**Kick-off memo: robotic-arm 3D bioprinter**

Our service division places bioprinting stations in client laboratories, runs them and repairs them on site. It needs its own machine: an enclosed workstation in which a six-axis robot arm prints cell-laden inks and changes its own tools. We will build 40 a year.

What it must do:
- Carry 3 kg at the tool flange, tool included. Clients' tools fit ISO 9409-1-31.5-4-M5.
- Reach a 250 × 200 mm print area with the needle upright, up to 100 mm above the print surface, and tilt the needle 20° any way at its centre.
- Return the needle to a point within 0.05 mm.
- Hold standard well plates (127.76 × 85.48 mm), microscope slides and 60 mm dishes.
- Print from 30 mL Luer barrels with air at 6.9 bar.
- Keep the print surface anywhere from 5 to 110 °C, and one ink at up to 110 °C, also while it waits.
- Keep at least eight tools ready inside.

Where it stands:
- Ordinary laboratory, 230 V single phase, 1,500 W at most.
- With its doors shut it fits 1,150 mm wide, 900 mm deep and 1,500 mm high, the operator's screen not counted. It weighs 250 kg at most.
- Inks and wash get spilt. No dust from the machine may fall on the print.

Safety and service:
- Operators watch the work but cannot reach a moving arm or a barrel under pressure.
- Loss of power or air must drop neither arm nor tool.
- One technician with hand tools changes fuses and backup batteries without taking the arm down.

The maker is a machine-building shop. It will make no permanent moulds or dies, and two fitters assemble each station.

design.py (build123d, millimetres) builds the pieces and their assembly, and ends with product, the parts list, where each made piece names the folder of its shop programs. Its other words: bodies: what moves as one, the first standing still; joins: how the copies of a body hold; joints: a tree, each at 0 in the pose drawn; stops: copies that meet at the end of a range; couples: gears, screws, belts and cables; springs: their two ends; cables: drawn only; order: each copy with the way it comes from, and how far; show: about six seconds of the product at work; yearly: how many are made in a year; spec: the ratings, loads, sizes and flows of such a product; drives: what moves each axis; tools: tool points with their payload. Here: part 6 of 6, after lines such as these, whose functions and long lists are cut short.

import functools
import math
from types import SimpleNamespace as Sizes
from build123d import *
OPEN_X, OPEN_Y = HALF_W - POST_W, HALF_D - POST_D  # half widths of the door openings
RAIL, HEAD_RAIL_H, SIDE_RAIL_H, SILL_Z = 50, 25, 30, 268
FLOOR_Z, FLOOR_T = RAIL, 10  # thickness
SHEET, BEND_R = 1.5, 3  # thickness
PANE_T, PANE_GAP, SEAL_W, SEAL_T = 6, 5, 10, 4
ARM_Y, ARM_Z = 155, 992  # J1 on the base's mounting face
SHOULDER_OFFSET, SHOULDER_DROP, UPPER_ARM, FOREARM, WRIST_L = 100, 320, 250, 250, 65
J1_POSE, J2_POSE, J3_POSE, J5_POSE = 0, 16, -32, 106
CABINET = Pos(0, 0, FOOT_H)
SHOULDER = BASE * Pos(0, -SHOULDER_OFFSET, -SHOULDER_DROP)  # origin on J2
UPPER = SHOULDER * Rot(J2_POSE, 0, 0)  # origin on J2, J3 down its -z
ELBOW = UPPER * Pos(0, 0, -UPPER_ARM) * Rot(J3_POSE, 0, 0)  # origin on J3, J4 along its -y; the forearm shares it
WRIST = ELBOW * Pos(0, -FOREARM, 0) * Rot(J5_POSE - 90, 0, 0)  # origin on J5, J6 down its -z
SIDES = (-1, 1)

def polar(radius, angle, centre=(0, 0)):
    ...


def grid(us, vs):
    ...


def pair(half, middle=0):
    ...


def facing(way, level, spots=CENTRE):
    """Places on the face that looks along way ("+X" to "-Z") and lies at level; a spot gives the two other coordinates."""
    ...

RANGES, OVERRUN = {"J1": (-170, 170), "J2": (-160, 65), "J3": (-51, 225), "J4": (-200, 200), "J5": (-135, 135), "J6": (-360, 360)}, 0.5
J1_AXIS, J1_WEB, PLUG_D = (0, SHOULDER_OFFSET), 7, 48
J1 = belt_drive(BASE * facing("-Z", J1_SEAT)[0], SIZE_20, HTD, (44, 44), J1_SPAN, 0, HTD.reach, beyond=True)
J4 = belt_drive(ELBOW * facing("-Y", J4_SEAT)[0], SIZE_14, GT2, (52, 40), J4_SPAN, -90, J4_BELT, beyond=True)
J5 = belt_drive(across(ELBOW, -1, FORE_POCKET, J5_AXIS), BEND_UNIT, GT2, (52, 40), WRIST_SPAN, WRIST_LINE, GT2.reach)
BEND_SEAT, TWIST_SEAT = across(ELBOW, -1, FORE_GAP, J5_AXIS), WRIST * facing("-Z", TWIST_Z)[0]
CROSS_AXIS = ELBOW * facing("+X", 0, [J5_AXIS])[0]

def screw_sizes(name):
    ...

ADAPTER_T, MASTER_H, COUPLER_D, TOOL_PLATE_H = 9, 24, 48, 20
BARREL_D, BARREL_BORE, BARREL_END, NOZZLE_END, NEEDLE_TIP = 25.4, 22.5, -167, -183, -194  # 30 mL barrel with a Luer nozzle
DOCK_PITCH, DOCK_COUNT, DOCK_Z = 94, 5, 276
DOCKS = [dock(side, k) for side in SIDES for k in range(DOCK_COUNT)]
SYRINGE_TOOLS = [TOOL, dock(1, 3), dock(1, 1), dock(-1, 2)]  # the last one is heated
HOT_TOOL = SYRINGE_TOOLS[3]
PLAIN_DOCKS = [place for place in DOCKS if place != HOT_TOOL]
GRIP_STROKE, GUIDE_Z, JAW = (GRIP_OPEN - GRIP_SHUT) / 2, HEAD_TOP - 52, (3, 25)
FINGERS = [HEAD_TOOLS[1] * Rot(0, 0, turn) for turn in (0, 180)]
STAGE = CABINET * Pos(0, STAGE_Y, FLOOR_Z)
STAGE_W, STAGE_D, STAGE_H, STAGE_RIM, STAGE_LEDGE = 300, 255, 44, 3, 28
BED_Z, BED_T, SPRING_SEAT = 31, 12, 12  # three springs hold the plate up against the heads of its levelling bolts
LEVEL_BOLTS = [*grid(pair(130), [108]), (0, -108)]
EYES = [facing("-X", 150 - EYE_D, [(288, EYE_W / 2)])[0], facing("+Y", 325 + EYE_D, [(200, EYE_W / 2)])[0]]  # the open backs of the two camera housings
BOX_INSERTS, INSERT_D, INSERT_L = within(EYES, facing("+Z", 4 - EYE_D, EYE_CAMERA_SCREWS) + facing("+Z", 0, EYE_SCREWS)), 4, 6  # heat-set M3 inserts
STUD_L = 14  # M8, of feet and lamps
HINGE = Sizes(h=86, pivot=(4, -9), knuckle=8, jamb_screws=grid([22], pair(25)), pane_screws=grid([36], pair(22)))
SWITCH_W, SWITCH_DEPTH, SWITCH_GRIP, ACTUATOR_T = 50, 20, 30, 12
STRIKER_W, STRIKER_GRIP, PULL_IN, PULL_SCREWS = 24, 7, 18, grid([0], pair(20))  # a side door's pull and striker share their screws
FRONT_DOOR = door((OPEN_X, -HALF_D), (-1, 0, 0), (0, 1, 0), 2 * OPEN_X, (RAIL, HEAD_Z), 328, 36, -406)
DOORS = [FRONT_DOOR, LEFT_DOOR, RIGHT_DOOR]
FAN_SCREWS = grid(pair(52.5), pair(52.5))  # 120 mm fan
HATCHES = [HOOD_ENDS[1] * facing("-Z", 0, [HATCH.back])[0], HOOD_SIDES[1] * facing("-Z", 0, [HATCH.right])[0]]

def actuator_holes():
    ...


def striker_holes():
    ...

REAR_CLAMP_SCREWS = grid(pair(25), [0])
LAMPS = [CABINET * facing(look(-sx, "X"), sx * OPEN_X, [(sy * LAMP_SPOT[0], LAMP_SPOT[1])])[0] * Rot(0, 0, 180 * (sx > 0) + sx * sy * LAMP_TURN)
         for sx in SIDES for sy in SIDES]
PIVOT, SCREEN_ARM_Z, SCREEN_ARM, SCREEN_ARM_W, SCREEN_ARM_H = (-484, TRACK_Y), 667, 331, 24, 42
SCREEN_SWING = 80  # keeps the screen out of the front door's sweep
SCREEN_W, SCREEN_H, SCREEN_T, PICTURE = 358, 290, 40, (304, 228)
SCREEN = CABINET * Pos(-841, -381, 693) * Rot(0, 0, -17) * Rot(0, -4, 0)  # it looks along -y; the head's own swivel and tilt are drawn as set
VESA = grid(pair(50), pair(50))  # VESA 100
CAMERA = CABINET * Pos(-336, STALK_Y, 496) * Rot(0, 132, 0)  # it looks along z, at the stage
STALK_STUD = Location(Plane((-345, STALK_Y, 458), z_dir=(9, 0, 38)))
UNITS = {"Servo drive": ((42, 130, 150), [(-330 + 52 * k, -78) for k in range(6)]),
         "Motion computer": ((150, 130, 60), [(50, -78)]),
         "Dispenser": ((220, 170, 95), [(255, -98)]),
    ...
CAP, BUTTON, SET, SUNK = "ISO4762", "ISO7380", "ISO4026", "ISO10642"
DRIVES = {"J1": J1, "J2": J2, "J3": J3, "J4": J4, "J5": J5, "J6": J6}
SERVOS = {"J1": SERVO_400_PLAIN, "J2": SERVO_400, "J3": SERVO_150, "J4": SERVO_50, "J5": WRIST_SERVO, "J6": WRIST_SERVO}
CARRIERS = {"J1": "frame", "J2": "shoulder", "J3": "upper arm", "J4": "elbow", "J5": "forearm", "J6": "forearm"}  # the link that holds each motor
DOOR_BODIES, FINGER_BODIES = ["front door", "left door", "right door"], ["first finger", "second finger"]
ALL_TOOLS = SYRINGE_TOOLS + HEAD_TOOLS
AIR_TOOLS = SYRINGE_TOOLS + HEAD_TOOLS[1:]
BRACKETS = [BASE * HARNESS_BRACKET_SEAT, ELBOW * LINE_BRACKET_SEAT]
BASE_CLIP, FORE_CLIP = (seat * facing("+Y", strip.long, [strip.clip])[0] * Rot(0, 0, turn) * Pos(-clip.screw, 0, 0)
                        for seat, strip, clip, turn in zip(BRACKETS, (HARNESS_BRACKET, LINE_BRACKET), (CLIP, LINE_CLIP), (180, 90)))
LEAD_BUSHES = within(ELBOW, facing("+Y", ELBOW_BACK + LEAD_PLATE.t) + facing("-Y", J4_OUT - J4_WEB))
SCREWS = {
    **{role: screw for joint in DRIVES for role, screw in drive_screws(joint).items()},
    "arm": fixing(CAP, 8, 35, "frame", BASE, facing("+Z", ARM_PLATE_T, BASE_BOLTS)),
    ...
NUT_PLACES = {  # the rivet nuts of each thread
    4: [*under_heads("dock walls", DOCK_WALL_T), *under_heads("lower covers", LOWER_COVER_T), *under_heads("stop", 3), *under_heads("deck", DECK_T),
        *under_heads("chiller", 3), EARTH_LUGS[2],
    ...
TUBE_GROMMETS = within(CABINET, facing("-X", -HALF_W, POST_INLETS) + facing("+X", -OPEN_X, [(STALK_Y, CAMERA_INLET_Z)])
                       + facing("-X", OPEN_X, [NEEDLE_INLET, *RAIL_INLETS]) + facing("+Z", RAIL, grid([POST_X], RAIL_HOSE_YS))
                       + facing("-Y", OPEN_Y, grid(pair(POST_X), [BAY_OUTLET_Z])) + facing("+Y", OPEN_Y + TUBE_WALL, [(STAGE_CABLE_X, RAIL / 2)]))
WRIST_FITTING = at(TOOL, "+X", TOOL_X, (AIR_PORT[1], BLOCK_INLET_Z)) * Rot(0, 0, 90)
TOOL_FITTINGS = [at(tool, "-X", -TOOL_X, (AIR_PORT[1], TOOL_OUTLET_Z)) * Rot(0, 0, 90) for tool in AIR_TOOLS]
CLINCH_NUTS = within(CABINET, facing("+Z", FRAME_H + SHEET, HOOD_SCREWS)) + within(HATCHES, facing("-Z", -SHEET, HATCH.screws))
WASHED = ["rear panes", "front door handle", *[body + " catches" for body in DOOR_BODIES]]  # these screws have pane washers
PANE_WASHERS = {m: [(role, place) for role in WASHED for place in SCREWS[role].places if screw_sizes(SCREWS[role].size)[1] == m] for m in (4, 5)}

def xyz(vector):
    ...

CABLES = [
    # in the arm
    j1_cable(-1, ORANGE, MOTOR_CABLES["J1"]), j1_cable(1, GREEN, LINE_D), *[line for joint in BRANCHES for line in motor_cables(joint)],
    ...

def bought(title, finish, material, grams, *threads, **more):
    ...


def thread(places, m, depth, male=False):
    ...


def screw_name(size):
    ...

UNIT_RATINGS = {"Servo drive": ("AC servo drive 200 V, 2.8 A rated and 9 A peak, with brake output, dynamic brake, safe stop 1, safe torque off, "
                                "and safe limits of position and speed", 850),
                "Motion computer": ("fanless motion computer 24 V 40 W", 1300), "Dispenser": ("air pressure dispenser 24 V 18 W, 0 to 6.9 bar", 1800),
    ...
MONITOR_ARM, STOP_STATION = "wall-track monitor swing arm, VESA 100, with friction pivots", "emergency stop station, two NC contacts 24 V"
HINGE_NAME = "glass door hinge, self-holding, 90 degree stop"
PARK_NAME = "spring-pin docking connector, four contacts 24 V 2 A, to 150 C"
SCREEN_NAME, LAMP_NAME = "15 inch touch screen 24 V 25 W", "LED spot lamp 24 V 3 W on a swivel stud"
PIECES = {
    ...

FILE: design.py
    "Park pins": bought(PARK_NAME + ", pin side", "black plastic", "PPS", 14), "Park pads": bought(PARK_NAME + ", pad side", "black plastic", "PPS", 5),
    "Stage cooler": bought("liquid-cooled Peltier heater and cooler 24 V 160 W, with sensor and thermal fuse", "aluminium", "aluminium", 420),
    "Stage chiller": bought("flat liquid cooling unit 24 V 12 W with radiator, blowers, pump, tank and flow switch, 0.12 K/W", "black paint", "aluminium", 1100),
    "Bed seal": bought("silicone sponge strip 5 x 1.5, self-adhesive, to 200 C", "black rubber", "silicone", 4),
    "Collar seal": bought("edge trim with EPDM foam bead, for 1.5 sheet", "#e4e1df plastic", "foam", 6),
    **{name + " seal": bought("neutral-cure silicone sealant bead", "#e4e1df plastic", "silicone", grams) for name, grams in (("Floor", 80), ("Liner", 22))},
    "Wash wick": bought("polyester felt wick 8 x 100", "white felt", "felt", 1.5),
    "Needle camera": bought("board camera 5 V 1 W with lens", "black plastic", "ABS", 25),
    "Wash bottle": bought("glass bottle 100 mL", "#4a1c14 plastic", "glass", 95, thread(facing("+Z", 84), 38, 11, male=True)),
    "Wash bottle cap": bought("needle wash cap", "stainless steel", "stainless steel", 120, thread(facing("+Z", 84), 38, 11)),
    "Foot": bought("rubber foot 50 with M8 stud, 100 kg", "black rubber", "rubber NBR", 35, thread(facing("+Z", STUD_L), 8, STUD_L, male=True)),
    "Clinch nut": {"bought": "CLINCH M5"}, "Insert": {"bought": "INSERT M3x6"}, "Port insert": {"bought": "INSERT M5x6"},
    "Clamp insert": {"bought": "INSERT M4x8"},
    "Vent grille": bought("louvred filter grille 195 x 155", "#dedcd8 plastic", "ABS", 190, thread(facing("-Z", 0, FAN_SCREWS), 4, 12)),
    "Filter mat": bought("filter mat G3", "#2c2c2e plastic", "foam", 8), "Fan": bought("fan 120 x 38, 24 V 6 W", "black plastic", "PBT", 260),
    "Mains inlet": bought("IEC appliance inlet with switch and fuse, C14, 10 A, snap-in, 1.5 mm", "black plastic", "PA6", 29),
    "Network socket": bought("snap-in keystone coupler RJ45, screened, category 6", "black plastic", "PA6", 12),
    "USB socket": bought("snap-in keystone coupler USB A", "black plastic", "PA6", 9),
    "Hood washer": bought("thick washer DIN 7349 M5, 15 x 2", "zinc steel", "steel", 2.4),
    "Air inlet": bought("bulkhead union M14, tube 6", "nickel", "brass", 30, thread(facing("+Z", -SHEET), 14, 18.5, male=True)),
    "Lock washer": bought("toothed lock washer DIN 6797 M4", "zinc steel", "spring steel", 0.1),
    "Earth lug": bought("ring terminal M4, 1.5 mm2", "#d8c52a plastic", "copper", 1),
    "Earth stud": {"bought": "STUD M4x10"}, "Earth nut": {"bought": "ISO4032 M4"},
    "Air inlet nut": bought("lock nut M14 x 1", "nickel", "brass", 4, thread(facing("+Z", -SHEET), 14, 4)),
    **{name + " door seal": bought(f"self-adhesive EPDM foam seal 12 x 4, for the {name.lower()} door", "black rubber", "foam", grams)
       for name, grams in (("Front", 24), ("Side", 17))},
    "Hinge jamb leaf": bought(HINGE_NAME, "chrome", "brass", 190),
    "Hinge door leaf": bought(HINGE_NAME, "chrome", "brass", 260, thread(facing("+Y", 0, HINGE.pane_screws), 5, 6)),
    "Hinge back plate": bought("back plate for a glass door hinge", "chrome", "brass", 140),
    "Door switch": bought("coded magnetic safety switch 24 V, two channels", "#e8e8ea plastic", "PBT", 60),
    "Switch actuator": bought("coded magnet with catch", "#e8e8ea plastic", "PBT", 110, thread(actuator_holes(), 4, ACTUATOR_T)),
    "Door lock": bought("guard lock, bolted by a spring and opened by a 24 V 6 W coil, 300 N, coded, two channels, with 20 N catch and auxiliary release",
                        "#e8e8ea plastic", "PBT", 180),
    "Front striker": bought("coded striker with tongue for a guard lock, tapped M4", "nickel", "steel", 65, thread(striker_holes(), 4, ACTUATOR_T)),
    "Side striker": bought("coded striker with tongue for a guard lock, counterbored", "nickel", "steel", 63),
    **{f"Pane washer M{m}": bought(f"nylon washer {m + 0.3} x {3 * m} x 1", "white plastic", "PA6", 0.15) for m in PANE_WASHERS},
    "Door knob": bought("knob 22, M5", "chrome", "brass", 55, thread(facing("-Z", 0), 5, 10)),
    "Door pull": bought("bow handle 40, M4", "black plastic", "PA6", 9, thread(facing("-Z", 0, PULL_SCREWS), 4, 9)),
    "Inner pane clamp": bought("glass-to-glass clamp, tapped half", "chrome", "zinc", 330, thread(facing("-Z", PANE_T, REAR_CLAMP_SCREWS), 5, 6)),
    "Outer pane clamp": bought("glass-to-glass clamp, plain half", "chrome", "zinc", 240),
    "Lamp": bought(LAMP_NAME, "chrome", "aluminium", 95, thread(facing("+Z", 0), 8, STUD_L, male=True)), "Lamp lens": bought(LAMP_NAME, "clear", "glass", 7),
    "Stop box": bought(STOP_STATION, "#b9b9b6 plastic", "PC", 90), "Stop box lid": bought(STOP_STATION, "#e6c414 plastic", "PC", 50),
    "Stop button": bought(STOP_STATION, "#c8242c plastic", "PA6", 35),
    "Screen track": bought(MONITOR_ARM, "black paint", "aluminium", 380), "Screen arm": bought(MONITOR_ARM, "black paint", "aluminium", 720),
    "Screen head": bought(MONITOR_ARM, "black paint", "aluminium", 190),
    "Screen": bought(SCREEN_NAME, "#0c0c0e plastic", "ABS", 3300, thread(facing("+Y", SCREEN_T, VESA), 4, 10)),
    "Screen glass": bought(SCREEN_NAME, "#23253f plastic", "glass", 350),
    "Camera stalk": bought("jointed camera arm with central clamp", "black paint", "aluminium", 210, thread([STALK_STUD * Pos(0, 0, 23)], 6, 6, male=True)),
    "Stage camera": bought("network camera 4 W with lens", "black paint", "aluminium", 230,
                           thread([CAMERA.inverse() * CABINET * STALK_STUD * Pos(0, 0, 17) * Rot(180, 0, 0)], 6, 8)),
    **{name: bought(title, "#b8bcc2 paint", "steel", grams) for name, (title, grams) in UNIT_RATINGS.items()},
    **{screw_name(screw.size): {"bought": screw.size, "finish": "zinc steel" if screw.size.startswith(CAP) else "stainless steel"}
       for screw in SCREWS.values()},
}


# ================================================================ bodies and joins
def one(*names):
    return [name + "-1" for name in names]


def copies(name, *numbers):
    return [f"{name}-{k}" for k in numbers]


def first(name, count):
    return copies(name, *range(1, count + 1))


def screws(role):
    size, before = SCREWS[role].size, list(SCREWS.values())[:list(SCREWS).index(role)]
    start = sum(len(screw.places) for screw in before if screw.size == size)
    return copies(screw_name(size), *range(start + 1, start + 1 + len(SCREWS[role].places)))


def washers(role):
    return [f"Pane washer M{m}-{k + 1}" for m, places in PANE_WASHERS.items() for k, (own, _) in enumerate(places) if own == role]


def parts(joint, *names):
    return [f"{joint} {name}-1" for name in names if f"{joint} {name}" in PIECES]


def motor(joint):
    return parts(joint, "stator", "rotor", "brake", "encoder")


def reducer(joint):
    return parts(joint, "reducer housing", "flexspline", "wave generator")


def fixed_drive(joint):
    return parts(joint, "stator", "brake", "encoder", "belt") + parts(joint, "reducer housing") * (joint != "J6")


INKS = one("Red ink", "Green ink", "Yellow ink", "Warm ink")
BARRELS, PISTONS, NEEDLES, AIR_CAPS, CLAMPS = (first(name.capitalize(), 3) + one("Hot " + name) for name in ("barrel", "piston", "needle", "air cap", "barrel clamp"))
PANES = ["Front pane-1", *first("Side pane", 2)]
DOOR_SEALS = ["Front door seal-1", *first("Side door seal", 2)]
HANDLES, STRIKERS = ["Door knob-1", *first("Door pull", 2)], ["Front striker-1", *first("Side striker", 2)]
TOOL_FRAMES = first("Syringe tool body", 3) + one("Hot tool body") + first("Head tool body", 2)
DOCK_COPIES = [f"Dock-{PLAIN_DOCKS.index(place) + 1}" if place in PLAIN_DOCKS else "Heater dock-1" for place in DOCKS]
TOOL_DOCKS = [None] + [DOCK_COPIES[DOCKS.index(tool)] for tool in ALL_TOOLS[1:]]
GRIPPER_FINGERS = [f"Gripper {body}-1" for body in FINGER_BODIES]
STOP_PINS, DATA_SOCKETS, INSERTS = one("Stop pin", "J3 stop pin"), one("Network socket", "USB socket"), first("Insert", len(BOX_INSERTS))
ELBOW_SOCKETS, ELBOW_PLUGS = (first(f"Lead {part}", 3) + first(f"Signal lead {part}", 3) for part in ("socket", "plug"))


def tube_at(place):
    """The frame's member whose wall this place lies in."""
    x, y, z = (CABINET.inverse() * place).position
    side, end = ("left", "right")[x > 0], ("front", "rear")[y > 0]
    if abs(x) > OPEN_X - 1:
        return f"Post {end} {side}-1" if abs(y) > OPEN_Y - 1 else f"Side rail-{1 + (x > 0)}" if z < SILL_Z else f"{side.capitalize()} head rail-1"
    return f"Bearer-{1 + (y > 0)}" if z < RAIL else "Front head rail-1" if y < 0 else f"Cross beam-{1 + (y > ARM_Y)}"


NUTS = {f"Rivet nut M{m}-{k + 1}": place for m, places in NUT_PLACES.items() for k, place in enumerate(places)}


def door_hinges(part, k):
    return copies("Hinge " + part, 2 * k + 1, 2 * k + 2)

LINKS = {
    "frame": [],
    "shoulder": one("Shoulder", "J1 flexspline", "J1 cable tube", "Access plug", "J2 motor plate", "Hub", "Side bearing inner ring", "Harness clip",
                    "Side wave washer", "J1 stop pin", "J1 stop buffer", "Stop pin")
    + first("Shoulder gasket", 2) + first("Shoulder cover", 2) + fixed_drive("J2"),
    "upper arm": one("Upper arm", "J2 flexspline", "Side bearing outer ring", "Small motor plate") + ["Hub-2", "Side bearing inner ring-2", "Harness clip-2"]
    + ["Side wave washer-2", "J3 stop pin-1"] + first("Stop buffer", 2) + first("Upper arm gasket", 2) + first("Upper arm cover", 2) + fixed_drive("J3"),
    "elbow": one("Elbow", "J3 flexspline", "J4 motor plate", "Elbow cover", "Line grommet", "Lead plate", "Lead bush") + ["Side bearing outer ring-2"]
    + first("J3 stop buffer", 2) + ELBOW_SOCKETS + ELBOW_PLUGS + fixed_drive("J4"),
    "forearm": one("Forearm", "J4 flexspline", "J4 cable tube", "Side plate", "Wrist housing", "Wrist bearing outer ring", "Wrist wave washer") + ["Access plug-2"]
    + first("Side plate dowel", 2) + first("Forearm cover", 2) + one("Line bracket", "Line clip") + ["Lead bush-2"]
    + first("Cross bearing outer ring", 2) + copies("Small motor plate", 2, 3) + fixed_drive("J5") + fixed_drive("J6"),
    "wrist": one("Wrist", "J5 flexspline", "Wrist bearing inner ring", "J6 reducer housing", "Twist bearing outer ring"),
    "flange": one("Tool flange", "J6 flexspline", "Flange dowel", "Wrist adapter", "Wrist block", "Air port seal", "Coupler master", "Coupler plate",
                  "Contact block", "Syringe tool body", "Barrel", "Red ink", "Piston", "Needle", "Air cap", "Barrel clamp") + ["Line clip-2"]
    + [copy for name in ("Air elbow", "Port insert", "Block dowel", "Clamp insert", "Thumb screw") for copy in first(name, 2)],
    **{f"{joint} input": parts(joint, "wave generator", "pulley") for joint in list(DRIVES)[:5]},
    "J6 input": ["J6 wave generator-1", "Mitre gear-2", "Twist bearing inner ring-1"],
    "cross shaft": one("Cross shaft", "Mitre gear", "J6 pulley") + first("Cross bearing inner ring", 2),
    **{f"{joint} rotor": parts(joint, "rotor", "motor pulley") for joint in DRIVES},
    **{body: [PANES[k], DOOR_SEALS[k], HANDLES[k], f"Switch actuator-{k + 1}", STRIKERS[k], *door_hinges("door leaf", k),
              *door_hinges("back plate", k), *washers(body + " catches"), *washers(body + " handle")]
       for k, body in enumerate(DOOR_BODIES)},
    **{body: [finger] for body, finger in zip(FINGER_BODIES, GRIPPER_FINGERS)},
    "bed": one("Stage plate", "Touch pad", "Stage cooler", "Bed seal"),
    "screen": one("Screen arm", "Screen head", "Screen", "Screen glass"),
}
BODIES = {body: members + [copy for role, screw in SCREWS.items() if screw.body == body for copy in screws(role)] for body, members in LINKS.items()}

FRAME_WELDS = [(rail, f"Post {end} {side}-1") for k, side in enumerate(("left", "right")) for end in ("front", "rear")
               for rail in (f"Side rail-{k + 1}", f"Sill-{k + 1}", f"{side.capitalize()} head rail-1", f"{end.capitalize()} head rail-1",
                            f"Bottom rail-{1 + (end == 'rear')}")]
FRAME_WELDS += grid(first("Bearer", 2), first("Side rail", 2))
FRAME_WELDS += [(plate, member) for plate, members in zip(first("Beam end plate", 4), grid(one("Left head rail", "Right head rail"), first("Cross beam", 2)))
                for member in members]
FRAME_WELDS += zip(copies("Beam end plate", 2, 4), one("Post rear left", "Post rear right"))
FRAME_WELDS += zip(first("Rear upright strip", 2) + first("Rear cross strip", 2),
                   [*one("Post rear left", "Post rear right"), "Bottom rail-2", "Rear head rail-1"])
HOOD_WALLS = one("Hood front", "Hood back", "Hood left", "Hood right")
HOOD_WELDS = grid(HOOD_WALLS[:2], HOOD_WALLS[2:]) + grid(HOOD_WALLS, ["Hood top-1"])
PRESSED = [("J1 seal-1", "J1 ring-1"), ("J1 cable tube-1", "Shoulder-1"), ("J4 cable tube-1", "Forearm-1"), ("Access plug-1", "Shoulder-1"),
           ("Access plug-2", "Forearm-1"),
           *grid(first("Base dowel", 2), ["Base-1"]), *grid(first("Side plate dowel", 2), ["Forearm-1"]), ("Flange dowel-1", "Tool flange-1"),
           *grid(first("Block dowel", 2), ["Wrist adapter-1"]), *zip(first("Side bearing outer ring", 2), one("Upper arm", "Elbow")),
           ("J1 stop buffer-1", "Shoulder-1"), ("J1 stop pin-1", "J1 stop buffer-1"), *zip(STOP_PINS, one("Shoulder", "Upper arm")),
           *grid(first("Stop buffer", 2), ["Upper arm-1"]), *grid(first("J3 stop buffer", 2), ["Elbow-1"]), ("Wash wick-1", "Wash bottle cap-1"),
           *zip(first("Lead bush", 2), one("Lead plate", "J4 cable tube")), *zip(ELBOW_PLUGS, ELBOW_SOCKETS),
           ("Wrist bearing inner ring-1", "Wrist-1"), ("Twist bearing inner ring-1", "J6 wave generator-1"),
           *grid(first("Cross bearing outer ring", 2), ["Wrist housing-1"]),
           *grid(first("Cross bearing inner ring", 2), ["Cross shaft-1"]),
           *zip(first("Clinch nut", 12), ["Hood left-1"] * 2 + ["Hood right-1"] * 2 + ["Hood back-1"] * 4 + ["Hood right-1"] * 4), ("Earth stud-1", "Hood back-1"),
           *zip(one("Arm plug", "Signal plug"), one("Arm socket", "Signal socket")),  # each plug is locked by its own coupling ring
           *grid(INSERTS, ["Needle box-1"]), *zip(first("Port insert", 6), ["Wrist block-1", *TOOL_FRAMES[:4], TOOL_FRAMES[5]]),
           *[(f"Clamp insert-{k + 1}", TOOL_FRAMES[k // 2]) for k in range(8)],  # inserts are knurled, and melted in or, in laminate, pressed
           *zip(NEEDLES, BARRELS), *zip(AIR_CAPS, BARRELS),  # on the Luer taper, and by the cap's O-ring
           *zip(PISTONS, BARRELS)]  # a piston's wiper grips the bore, and the air slides it down as the ink is used
SNAPPED = [*zip(first("Tube grommet", len(TUBE_GROMMETS)), map(tube_at, TUBE_GROMMETS)), *grid(first("Liner grommet", 3), ["Liner-1"]),
           *zip(first("Plate grommet", 5), ["Deck-1"] * 3 + ["Socket plate-1"] * 2), ("Wall grommet-1", "Dock wall-1"),
           ("Line grommet-1", "Elbow-1"), *grid(ELBOW_SOCKETS, ["Lead plate-1"]), *grid(["Mains inlet-1", *DATA_SOCKETS], ["Hood back-1"]),
           *zip(first("Blanking plug", 2), one("Left head rail", "Right head rail")),
           ("Coupler plate-1", "Coupler master-1")]  # the balls lock under a spring and are freed by air
GLUED = [*zip(DOOR_SEALS, PANES), *zip(first("Collar seal", 2), first("Collar", 2)), ("Bed seal-1", "Stage plate-1"),  # self-adhesive
         ("Floor seal-1", "Floor-1"), ("Liner seal-1", "Liner-1"), ("Touch pad-1", "Stage plate-1"),  # the pad with heat-curing epoxy
         ("Twist bearing outer ring-1", "Wrist-1")]  # retaining compound, which lets it settle in line with the reducer's own bearings
JOINS = [[*couple, how] for how, couples in (("weld", FRAME_WELDS + HOOD_WELDS), ("press", PRESSED), ("snap", SNAPPED), ("glue", GLUED),
                                             ("crimp", [(nut, tube_at(place)) for nut, place in NUTS.items()]),
                                             ("rests", [*zip(TOOL_FRAMES[1:], TOOL_DOCKS[1:]), ("Wash bottle-1", "Bottle cup-1")])) for couple in couples]


# ================================================================ joints and drives
def way(frame, *direction):
    """A direction of a frame, as it lies in the product."""
    return xyz((frame * Pos(*direction)).position - frame.position)


def hinge(name, on, moves, frame, axis=(0, 0, 1), **more):
    return {"name": name, "type": "hinge", "on": on, "moves": moves, "at": xyz(frame.position), "axis": way(frame, *axis), **more}


X, Y, Z = (1, 0, 0), (0, 1, 0), (0, 0, 1)
# Each axis: link, frame, direction, angle as drawn, degrees a second, rated and peak N m.
# Rated lies within both the motor's steady torque through its gearing and the reducer's limit for average load. Peak is the reducer's.
# The ranges are the arm's own; the controller keeps it off the cabinet and keeps a mounted tool off the arm. The ceiling, which J2 would meet 7 degrees
# before its end, is guarded a second time by a safe limit in J2's drive. J1 to J3 have hard stops beyond their ranges; the wrist's three axes have brakes and the controller's limits.
AXES = {"J1": ("shoulder", J1.seat, (0, 0, -1), J1_POSE, 450, 61, 96), "J2": ("upper arm", SHOULDER, X, J2_POSE, 450, 61, 96),
        "J3": ("elbow", ELBOW, X, J3_POSE, 514, 23, 44), "J4": ("forearm", J4.seat, Z, 0, 553, 5.4, 18),
        "J5": ("wrist", WRIST, X, J5_POSE, 553, 5.4, 18), "J6": ("flange", TWIST_SEAT, Z, 0, 720, 3.5, 8.3)}
JOINTS, COUPLES, MOTORS = [], [], []
for joint, (link, frame, axis, pose, speed, rated, peak) in AXES.items():
    drive, carrier = DRIVES[joint], CARRIERS[joint]
    inner = "wrist" if joint == "J6" else carrier
    JOINTS += [hinge(joint, inner, link, frame, axis, range=[end - pose for end in RANGES[joint]]),
               hinge(f"{joint} input", inner, f"{joint} input", TWIST_SEAT if joint == "J6" else drive.seat, (0, 0, -1) if joint == "J1" else Z),
               hinge(f"{joint} rotor", carrier, f"{joint} rotor", drive.motor)]
    COUPLES += [{"follows": f"{joint} input", "drive": joint, "ratio": -drive.unit.ratio, "between": parts(joint, "wave generator", "flexspline"),
                 "unit": True},
                {"follows": f"{joint} rotor", "drive": "cross shaft" if joint == "J6" else f"{joint} input", "between": parts(joint, "motor pulley", "pulley"),
                 "belt": f"{joint} belt-1"}]
    MOTORS.append({"joint": joint, "by": parts(joint, "stator", "rotor"), "rated": rated, "peak": peak, "speed": speed, "brake": bool(SERVOS[joint].brake),
                   **({"with": "J5"} if joint == "J6" else {})})
JOINTS += [hinge("cross shaft", "wrist", "cross shaft", CROSS_AXIS),
           *[hinge(body, "frame", body, CABINET * leaf.frame * Pos(*HINGE.pivot, 0), (0, 0, -1), range=[0, 90], holds_by="hand")
             for leaf, body in zip(DOORS, DOOR_BODIES)],
           hinge("screen", "frame", "screen", CABINET * Pos(*PIVOT, SCREEN_ARM_Z), range=[0, SCREEN_SWING], holds_by=one("Screen arm", "Screen track")),
           {"name": "bed", "type": "slide", "on": "frame", "moves": "bed", "at": xyz((STAGE * Pos(0, 0, BED_Z)).position), "axis": Z,
            "range": [STAGE_LEDGE - BED_Z, 0]}]  # the levelling bolts' travel; the springs hold the plate still under any printing load
JOINTS += [{"name": body, "type": "slide", "on": "frame", "moves": body, "at": xyz((place * Pos(sum(JAW) / 2, 0, GUIDE_Z + 6)).position), "axis": way(place, *X),
            "range": [0, GRIP_STROKE]} for body, place in zip(FINGER_BODIES, FINGERS)]
MOTORS.append({"joint": FINGER_BODIES[0], "by": ["Gripper-1", GRIPPER_FINGERS[0]], "rated": 30, "peak": 40, "speed": 100})
SPRINGS = [{"copy": copy, **{end: [body, xyz((STAGE * Pos(*spot, z)).position)] for end, body, z in (("from", "frame", SPRING_SEAT), ("to", "bed", BED_Z))}}
           for copy, spot in zip(first("Levelling spring", 3), LEVEL_BOLTS)]
COUPLES.insert(-1, {"follows": "cross shaft", "drive": "J6 input", "ratio": -1, "between": first("Mitre gear", 2)})
COUPLES.append({"follows": FINGER_BODIES[1], "drive": FINGER_BODIES[0], "ratio": 1, "between": GRIPPER_FINGERS[::-1], "unit": True})
STOPS = [stop for k, body in enumerate(DOOR_BODIES) for stop in ({"joint": body, "at": 0, "between": [f"Switch actuator-{k + 1}", f"Door switch-{k + 1}"]},
                                                                 {"joint": body, "at": 90, "between": [door_hinges("door leaf", k)[0], door_hinges("jamb leaf", k)[0]]})]
STOPS += [{"joint": body, "at": 0, "between": [STRIKERS[k], f"Door lock-{k + 1}"]} for k, body in enumerate(DOOR_BODIES)]
STOPS += [{"joint": body, "at": end, "between": [finger, "Gripper-1"]} for body, finger in zip(FINGER_BODIES, GRIPPER_FINGERS) for end in (0, GRIP_STROKE)]
STOPS += [{"joint": "screen", "at": end, "between": one("Screen arm", "Screen track")} for end in (0, SCREEN_SWING)]
STOPS += [{"joint": "bed", "at": end, "between": ["Stage plate-1", other]}
          for end, other in ((STAGE_LEDGE - BED_Z, "Stage body-1"), (0, screws("levelling")[0]))]


# ================================================================ order of assembly
def put(what, direction=None, travel=40, frame=CABINET):
    return {"put": [what] if isinstance(what, str) else what, **({"from": way(frame, *direction), "travel": travel} if direction else {})}


def lead(what, *moves):
    return {"put": [what] if isinstance(what, str) else what, "path": [xyz(move) for move in moves]}


def push_in(names, places, travel):
    """One step for each way that these copies point."""
    ways = [way(place, *Z) for place in places]
    return [{"put": [copy for copy, own in zip(names, ways) if own == out], "from": out, "travel": travel} for k, out in enumerate(ways) if out not in ways[:k]]


def screw_in(role, further=5):
    return push_in(screws(role), SCREWS[role].places, screw_sizes(SCREWS[role].size)[2] + further)


def through_bore(joint, travel):
    """The screws of a big reducer's output pass the link's bore one by one, nearer to the axis than they sit."""
    role, axis = f"{joint} output", DRIVES[joint].out * Pos(0, 0, DRIVES[joint].unit.out_z + J1_WEB)
    return [lead(copy, way(place, 0, 0, 18), (axis.position - place.position) / 5, way(place, 0, 0, travel))
            for copy, place in zip(screws(role), SCREWS[role].places)]


def group(name, *steps):
    return {"group": name, "steps": list(steps)}


def back(axis):
    return tuple(-v for v in axis)


def belt_on(joint):
    """An endless belt is hung between the flanges of its motor's pulley, and goes sideways onto the other before the motor is slid tight."""
    return {"put": parts(joint, "belt"), "in_place": "wound"}


def motor_group(joint, plate):
    frame = DRIVES[joint].motor
    return group(f"{joint} motor", put(motor(joint)), put(plate, back(Z), 40, frame), *screw_in(f"{joint} motor"),
                 put(parts(joint, "motor pulley"), back(Z), 30, frame), *screw_in(f"{joint} motor pulley"), *[belt_on(joint)] * (joint != "J1"))


def reducer_group(joint):
    return group(f"{joint} reducer", put(reducer(joint)), put(parts(joint, "pulley"), back(Z), 30, DRIVES[joint].seat), *screw_in(f"{joint} pulley"))


def fork_steps(joint, k, plate):
    """J2 and J3: the reducer and motor from the left, the bearing and hub from the right."""
    return [reducer_group(joint), put(f"@{joint} reducer", back(X), 60), *screw_in(f"{joint} reducer"),
            *(through_bore(joint, 120) if joint == "J2" else screw_in(f"{joint} output")),
            put([f"Side bearing {part} ring-{k}" for part in ("inner", "outer")], X, 45), put(STOP_PINS[k - 1], X, 40),
            group(f"{joint} hub", put(f"Hub-{k}"), put(f"Side wave washer-{k}", back(X), 15)), put(f"@{joint} hub", X, 45), *screw_in(f"{joint} hub"),
            put(f"Harness clip-{k}", X), *screw_in(CARRIERS[joint] + " clip"),
            motor_group(joint, plate), put(f"@{joint} motor", back(X), 160), *screw_in(f"{joint} plate")]


def side_covers(*layers):
    return [put(copy, (side, 0, 0)) for layer in layers for side, copy in zip(SIDES, layer)]


def tool_group(k):
    tool, steps = ALL_TOOLS[k], [put(TOOL_FRAMES[k]), put([f"Coupler plate-{k + 1}", f"Contact block-{k + 1}"], Z)]
    if tool in AIR_TOOLS:
        steps += [put(f"{name}-{AIR_TOOLS.index(tool) + 2}", back(X), 15, tool) for name in ("Port insert", "Air elbow")]
    if k < len(SYRINGE_TOOLS):
        cap = {**put(AIR_CAPS[k], Z, 20), "turn": {"at": xyz(tool.position), "axis": Z, "angle": 90}}
        heater = [put(one("Heater sleeve", "Heater collar"), back(Z)), *screw_in("heater", 75), put("Park pads-1", back(Z)), *screw_in("park pads", 75)]
        inserts, thumb_screws = (copies(name, 2 * k + 1, 2 * k + 2) for name in ("Clamp insert", "Thumb screw"))
        steps += [put(inserts, Y, 15, tool), *screw_in(f"tool {k + 1} plate"), *heater * (tool == HOT_TOOL),
                  group(f"syringe {k + 1}", put(BARRELS[k]), put(NEEDLES[k], back(Z), 20), put(INKS[k], Z, 110), put(PISTONS[k], Z, 60), cap),
                  put(f"@syringe {k + 1}", Y, 60, tool), put(CLAMPS[k], Y, 30, tool), put(thumb_screws, Y, 30, tool)]
    else:
        steps += [put(["Gripper-1", *GRIPPER_FINGERS] if tool in AIR_TOOLS else "Laser sensor-1", Y, 60, tool), *screw_in(f"tool {k + 1} plate")]
    return group(f"tool {k + 1}", *steps)


def screw_on_pane(role):
    return push_in(washers(role), SCREWS[role].places, 10) * (role in WASHED) + screw_in(role)


def door_steps(k):
    leaf, body, out = DOORS[k], DOOR_BODIES[k], tuple(DOORS[k].out)
    return [put(f"Door switch-{k + 1}", back(Z)), *screw_in(body + " switch"), put(f"Door lock-{k + 1}", back(leaf.along), 20), *screw_in(body + " lock"),
            group(body, put(PANES[k]), put(DOOR_SEALS[k], back(out)), put([f"Switch actuator-{k + 1}", STRIKERS[k]], back(out)),
                  *screw_on_pane(body + " catches"), put(HANDLES[k], out), *screw_on_pane(body + " handle"),
                  *[put([f"Hinge {part} leaf-{n}" for part in ("jamb", "door")], out, 60) for n in (2 * k + 1, 2 * k + 2)],
                  put(door_hinges("back plate", k), back(out)), *screw_in(body + " hinge")),
            put("@" + body, out, 80), lead(screws(body + " jamb"), leaf.along * (130 if leaf is FRONT_DOOR else 20), leaf.out * -70, (0, 800, 0))]


def earth_steps(k, what):
    return [put(f"Earth lug-{k}", Z), put(f"Lock washer-{k}", Z), *screw_in(what + " earth")]


def wall_steps(k, side):
    return [put(f"Post rear {side}-1"), put([f"Side rail-{k}", f"Sill-{k}", f"{side.capitalize()} head rail-1"], back(Y)), put(f"Post front {side}-1", back(Y))]


FRAME_STEPS = [
    *wall_steps(1, "left"), put(first("Bottom rail", 2) + first("Bearer", 2) + one("Front head rail", "Rear head rail"), X),
    *[step for k in (1, 2) for step in (group(f"beam {k}", put(f"Cross beam-{k}"), *side_covers(copies("Beam end plate", k, k + 2))), put(f"@beam {k}", X))],
    group("right wall", *wall_steps(2, "right")), put("@right wall", X, 80), put(first("Rear upright strip", 2), Y), put(first("Rear cross strip", 2), Y),
    *[step for tube in dict.fromkeys(map(tube_at, NUTS.values())) for step in push_in(*zip(*[nut for nut in NUTS.items() if tube_at(nut[1]) == tube]), 18)],
    *push_in(first("Tube grommet", len(TUBE_GROMMETS) - 1), TUBE_GROMMETS[:-1], 15), lead(f"Tube grommet-{len(TUBE_GROMMETS)}", (0, 20, 0), (0, 0, -50)),
    *screw_in("spare holes"), put(first("Foot", 4), back(Z), 20),
    lead("Floor-1", (0, 0, 30), (0, -760, 0)), *screw_in("floor"), lead("Liner-1", (0, 0, -20), (0, -760, 0)), *screw_in("liner"), put("Arm plate-1", Z),
    *screw_in("arm plate"), put(first("Liner grommet", 3), back(Z), 15), *earth_steps(3, "frame"),
    *[{"put": [bead], "in_place": "poured"} for bead in one("Floor seal", "Liner seal")]]
ARM_STEPS = [
    put("Base-1"), put(first("Base dowel", 2), Z, 20),
    group("J1 gear", put("J1 ring-1"), reducer_group("J1"), put("@J1 reducer", Z, 50), *screw_in("J1 reducer"), put("J1 seal-1", back(Z), 20)),
    put("@J1 gear", back(Z), 70), *screw_in("J1 ring"),
    motor_group("J1", "J1 motor plate-1"), put("@J1 motor", X, 80), belt_on("J1"), *screw_in("J1 plate"),
    group("shoulder", put("Shoulder-1"), put("J1 cable tube-1", Z, 20), put("J1 stop buffer-1", Z, 20), put("J1 stop pin-1", Z, 35)),
    put("@shoulder", back(Z), 130), *through_bore("J1", 130),
    group("upper arm", put("Upper arm-1"), put(first("Stop buffer", 2), X, 10)), put("@upper arm", (0, -0.6, -0.8), 160), *fork_steps("J2", 1, "J2 motor plate-1"),
    group("elbow", put("Elbow-1"), put(first("J3 stop buffer", 2), X, 10)), put("@elbow", back(Z), 150, UPPER),
    *fork_steps("J3", 2, "Small motor plate-1"),
    reducer_group("J4"), put("@J4 reducer", back(Y), 70, ELBOW), *screw_in("J4 reducer"),
    motor_group("J4", "J4 motor plate-1"), put("@J4 motor", Y, 110, ELBOW), *screw_in("J4 plate"),
    group("forearm", put("Forearm-1"), put("J4 cable tube-1", Y, 20, ELBOW), put(first("Side plate dowel", 2), X, 15)), put("@forearm", back(Y), 70, ELBOW),
    *screw_in("J4 output"),
    group("lead plate", put("Lead plate-1"), put(ELBOW_SOCKETS, Y, 25, ELBOW)), put("@lead plate", Y, 40, ELBOW), *screw_in("lead plate"),
    *push_in(first("Lead bush", 2), LEAD_BUSHES, 10), put(ELBOW_PLUGS, Y, 15, ELBOW),
    put("Access plug-2", back(Y), 15, ELBOW), put(reducer("J5"), X), *screw_in("J5 reducer"), put("J5 pulley-1", back(X), 20),
    lead(screws("J5 pulley"), way(J5.seat, 20, 0, 0), (-20, 0, 0)),
    group("wrist", put("Wrist-1"), put(one("Wrist bearing inner ring", "Wrist bearing outer ring"), X, 20),
          group("J6 reducer", put(reducer("J6")), put(one("Twist bearing inner ring", "Twist bearing outer ring"), Z, 20, WRIST),
                put("Mitre gear-2", Z, 15, WRIST), *screw_in("J6 input gear")),
          put("@J6 reducer", back(Z), 45, WRIST), *screw_in("J6 reducer"),
          group("flange", put("Tool flange-1"), put("Flange dowel-1", back(Z), 15, WRIST)), put("@flange", back(Z), 15, WRIST), *screw_in("J6 output")),
    put("@wrist", X, 60), *screw_in("J5 output", 25),
    group("cross drive", put("Wrist housing-1"), *[put([f"Cross bearing {part} ring-{k}" for part in ("inner", "outer")], X, 20) for k in (1, 2)],
          put("Wrist wave washer-1", back(X), 15),
          group("cross shaft", put("Cross shaft-1"), put("Mitre gear-1", back(X), 15), *screw_in("cross shaft gear")), put("@cross shaft", back(X), 45)),
    put("@cross drive", X),
    put("Side plate-1", X), *screw_in("side plate"), put("J6 pulley-1", X, 20), *screw_in("J6 pulley"),
    *[step for joint, side, k in (("J5", -1, 2), ("J6", 1, 3))
      for step in (motor_group(joint, f"Small motor plate-{k}"), put(f"@{joint} motor", (side, 0, 0), 100), *screw_in(f"{joint} plate"))],
    *side_covers(first("Forearm cover", 2)), *screw_in("forearm covers"), put("Line grommet-1", back(Z), 15, ELBOW), put("Elbow cover-1", Y, 50, ELBOW),
    *screw_in("elbow cover"), put("Line bracket-1", Z, 20, BRACKETS[1]), *screw_in("line bracket"), put("Line clip-1", Z, 20, FORE_CLIP), *screw_in("forearm clip"),
    *side_covers(first("Upper arm gasket", 2), first("Upper arm cover", 2)), *screw_in("upper arm covers"),
    *side_covers(first("Shoulder gasket", 2), first("Shoulder cover", 2)), *screw_in("shoulder covers"), put("Access plug-1", back(Z), 15),
    put("Bay cover-1", X, 80), *screw_in("bay cover"), *screw_in("base ports"),
    group("sockets", put("Socket plate-1"), put(copies("Plate grommet", 4, 5), Z, 15), put(one("Arm socket", "Signal socket"), Z, 25), *screw_in("sockets"),
          *earth_steps(4, "arm"), put("Harness bracket-1", back(Z)), *screw_in("harness bracket"), put("Harness clip-3", back(Y)), *screw_in("base clip")),
    put("@sockets", Z, 100), *screw_in("socket plate"), put(first("Battery post", 2), Z, 15), put("Battery board-1", Z, 15), *screw_in("battery board")]
DECK_STEPS = [put("Deck-1"), put(first("Plate grommet", 3), Z, 15), put([copy for name, (_, spots) in UNITS.items() for copy in first(name, len(spots))], Z),
              *screw_in("units"),
              put(first("Board post", 4), Z, 15), put("IO board-1", Z), *screw_in("io board"), *earth_steps(1, "deck")]
HOOD_STEPS = [put("Hood left-1"), put("Hood front-1", back(Y)), put("Hood back-1", Y), put("Hood right-1", X, 50), put("Hood top-1", Z),
              *push_in(first("Clinch nut", len(CLINCH_NUTS)), CLINCH_NUTS, 10),
              put("Fan-1", X, 50), put("Filter mat-1", back(X)), put("Vent grille-1", back(X)), *screw_in("fan"),
              put("Mains inlet-1", Y), put(DATA_SOCKETS, Y), put("Air inlet-1", Y), put("Air inlet nut-1", back(Y), 25),
              put("Earth stud-1", Y), *[put(copy, back(Y)) for copy in ("Earth lug-2", "Lock washer-2", "Earth nut-1")]]
ORDER = [
    *FRAME_STEPS, group("arm", *ARM_STEPS), lead("@arm", (0, 0, -85), (0, -700, 0)), *screw_in("arm"), put(one("Arm plug", "Signal plug"), Z),
    *[step for k, side in enumerate(SIDES) for step in (group(f"collar {k + 1}", put(f"Collar-{k + 1}"), put(f"Collar seal-{k + 1}", (0, -side, 0), 100)),
                                                        lead(f"@collar {k + 1}", (0, 0, -30), (0, side * 85, 0)))],
    *screw_in("collar"), put("Stage chiller-1", X, 60), lead(screws("chiller"), (0, 0, 20), (60, 0, 0)),
    *[put(f"Dock wall-{k + 1}", (-side, 0, 0)) for k, side in enumerate(SIDES)], *screw_in("dock walls"), put("Wall grommet-1", back(X), 15),
    *[put(DOCK_COPIES[DOCK_COUNT * k:DOCK_COUNT * (k + 1)], (-side, 0, 0)) for k, side in enumerate(SIDES)], *screw_in("docks", 60),
    put("Park pins-1", X), *screw_in("park pins"), *side_covers(one("Lower cover", "Vented cover")), *screw_in("lower covers"),
    group("needle box", put("Needle box-1"), *push_in(INSERTS, BOX_INSERTS, 35),
          *[put(f"Needle camera-{k + 1}", Z, 45, eye) for k, eye in enumerate(EYES)], *screw_in("needle cameras"),
          *[put(f"Needle box cover-{k + 1}", Z, 20, eye) for k, eye in enumerate(EYES)], *screw_in("needle box covers")), put("@needle box", Z),
    *screw_in("needle box", 100),
    put("Stage body-1", Z), *screw_in("stage", 60), put(first("Levelling spring", 3), Z),
    group("bed", put("Stage plate-1"), put("Touch pad-1", Z, 10), put("Bed seal-1", Z, 10), put("Stage cooler-1", back(Z)), *screw_in("cooler")), put("@bed", Z, 70),
    *screw_in("levelling", 60),
    group("adapter", put("Wrist adapter-1"), put(first("Block dowel", 2), back(Y), 15)), put("@adapter", back(Z), 20),
    *screw_in("adapter", 40),
    put("Coupler master-1", back(Z)), *screw_in("master", 40), put("Line clip-2", back(Z)), *screw_in("flange clip"),
    group("wrist block", put("Wrist block-1"), put("Port insert-1", X, 15), put("Air elbow-1", X, 15), put("Air port seal-1", back(Z), 10)),
    put("@wrist block", back(Y)), *screw_in("wrist block"),
    tool_group(0), put("@tool 1", back(Z), 30),
    *[step for k, tool in enumerate(ALL_TOOLS) if k for step in (tool_group(k), lead(f"@tool {k + 1}", (0, 0, 45), way(tool, 0, 80, 0)))],
    put("Bottle cup-1", Z), *screw_in("bottle cup", 40),
    group("wash bottle", put("Wash bottle-1"), put("Wash bottle cap-1", Z), put("Wash wick-1", Z, 115)), put("@wash bottle", Z),
    *[put([f"Lamp-{k + 1}", f"Lamp lens-{k + 1}"], Z, 90, lamp) for k, lamp in enumerate(LAMPS)],
    put("Camera stalk-1", X), *screw_in("camera stalk"), put("Stage camera-1", Z, 20, STALK_STUD),
    group("deck", *DECK_STEPS), put("@deck", Z), *screw_in("deck"), group("hood", *HOOD_STEPS), put("@hood", Z, 350),
    *[lead(names[2 * k:2 * k + 2], (0, 0, -60), (side * 60, 0, 0)) for names in (first("Hood washer", 4), screws("hood")) for k, side in enumerate(SIDES)],
    put(first("Blanking plug", 2), back(Z), 15), *push_in(first("Hatch", 2), HATCHES, 20), *screw_in("hatches"),
    put("Stop box-1", back(X)), *screw_in("stop"), put(one("Stop box lid", "Stop button"), back(X)),
    put(one("Screen track", "Screen arm", "Screen head"), back(X)), *screw_in("screen track", 60), put(one("Screen", "Screen glass"), back(Y), 40, SCREEN),
    *screw_in("screen", 3),
    *[step for k in range(len(DOORS)) for step in door_steps(k)],
    group("rear wall", put(first("Inner pane clamp", 2)), put(one("Rear pane left", "Rear pane right"), Y), put(first("Outer pane clamp", 2), Y),
          *screw_in("pane clamps")),
    put("@rear wall", Y), *screw_on_pane("rear panes"),
]


# ================================================================ the arm at work
# With the needle plumb it covers the whole stage up to 125 above it, and two thirds of it at 200.
def reach(x, y, z, spin=0):
    """The moves that bring the needle's tip, plumb, over a point of the cabinet."""
    turn = math.degrees(math.atan2(x, ARM_Y - y))
    out, down = math.hypot(x, y - ARM_Y) - SHOULDER_OFFSET, ARM_Z - SHOULDER_DROP - (z + WRIST_L + ADAPTER_T + MASTER_H - NEEDLE_TIP)
    lean, fold = math.degrees(math.atan2(-out, down)), math.degrees(math.acos(math.hypot(out, down) / (UPPER_ARM + FOREARM)))
    angles = {"J1": turn, "J2": lean + fold - J2_POSE, "J3": 90 - 2 * fold - J3_POSE, "J4": 0, "J5": fold - lean - J5_POSE, "J6": turn + spin}
    return {joint: round(angle, 1) for joint, angle in angles.items()}


PRINT_Z = FLOOR_Z + BED_Z + BED_T + 4
FREE_DOCK, OVER_DOCK = DOCKS[7].position, DOCK_Z + NEEDLE_TIP + 55
SHOW = [
    {"move": reach(-20, -110, PRINT_Z + 20), "seconds": 0.7},
    *[{"move": reach(*polar(40, 45 + 90 * k, (-20, -110)), PRINT_Z), "seconds": 0.3, "steady": True} for k in range(5)],
    *[{"move": {**reach(60, -110, PRINT_Z + 50), "J4": lean}, "seconds": 0.5} for lean in pair(25)],
    {"move": reach(-60, -118, PRINT_Z + 60, 190), "seconds": 0.7}, {"move": reach(70, -118, PRINT_Z + 60, -205), "seconds": 1},
    *[{"move": reach(FREE_DOCK.X - before, FREE_DOCK.Y, OVER_DOCK + above, -90), "seconds": seconds}
      for before, above, seconds in ((110, 50, 0.7), (0, 50, 0.4), (0, 0, 0.3), (110, 50, 0.4))],
    {"move": dict.fromkeys(DRIVES, 0), "seconds": 0.8}]

product = {
    "name": "Six-axis bioprinting workstation", "yearly": 40, "pieces": PIECES, "bodies": BODIES, "joins": JOINS, "joints": JOINTS, "stops": STOPS,
    "springs": SPRINGS, "couples": COUPLES, "drives": MOTORS,
    "tools": [{"on": "Tool flange-1", "at": xyz((WRIST * Pos(0, 0, -WRIST_L)).position), "payload_kg": 3}],
    "cables": CABLES, "order": ORDER, "show": SHOW,
    "spec": {"grams": 190000, "volts": 230, "watts": 1500, "mates": [["Tool flange-1", "PCD 31.5"], ["Screen head-1", "VESA 100"]],
             "hot": {"Heater sleeve-1": 110, "Stage cooler-1": 110},
             "flows": [{"of": "air", "bar": 6.9, "in": xyz((WRIST_FITTING * Pos(0, -13, 11)).position),
                        "out": xyz((TOOL_FITTINGS[0] * Pos(0, -13, 11)).position), "bore": 2}]},
}
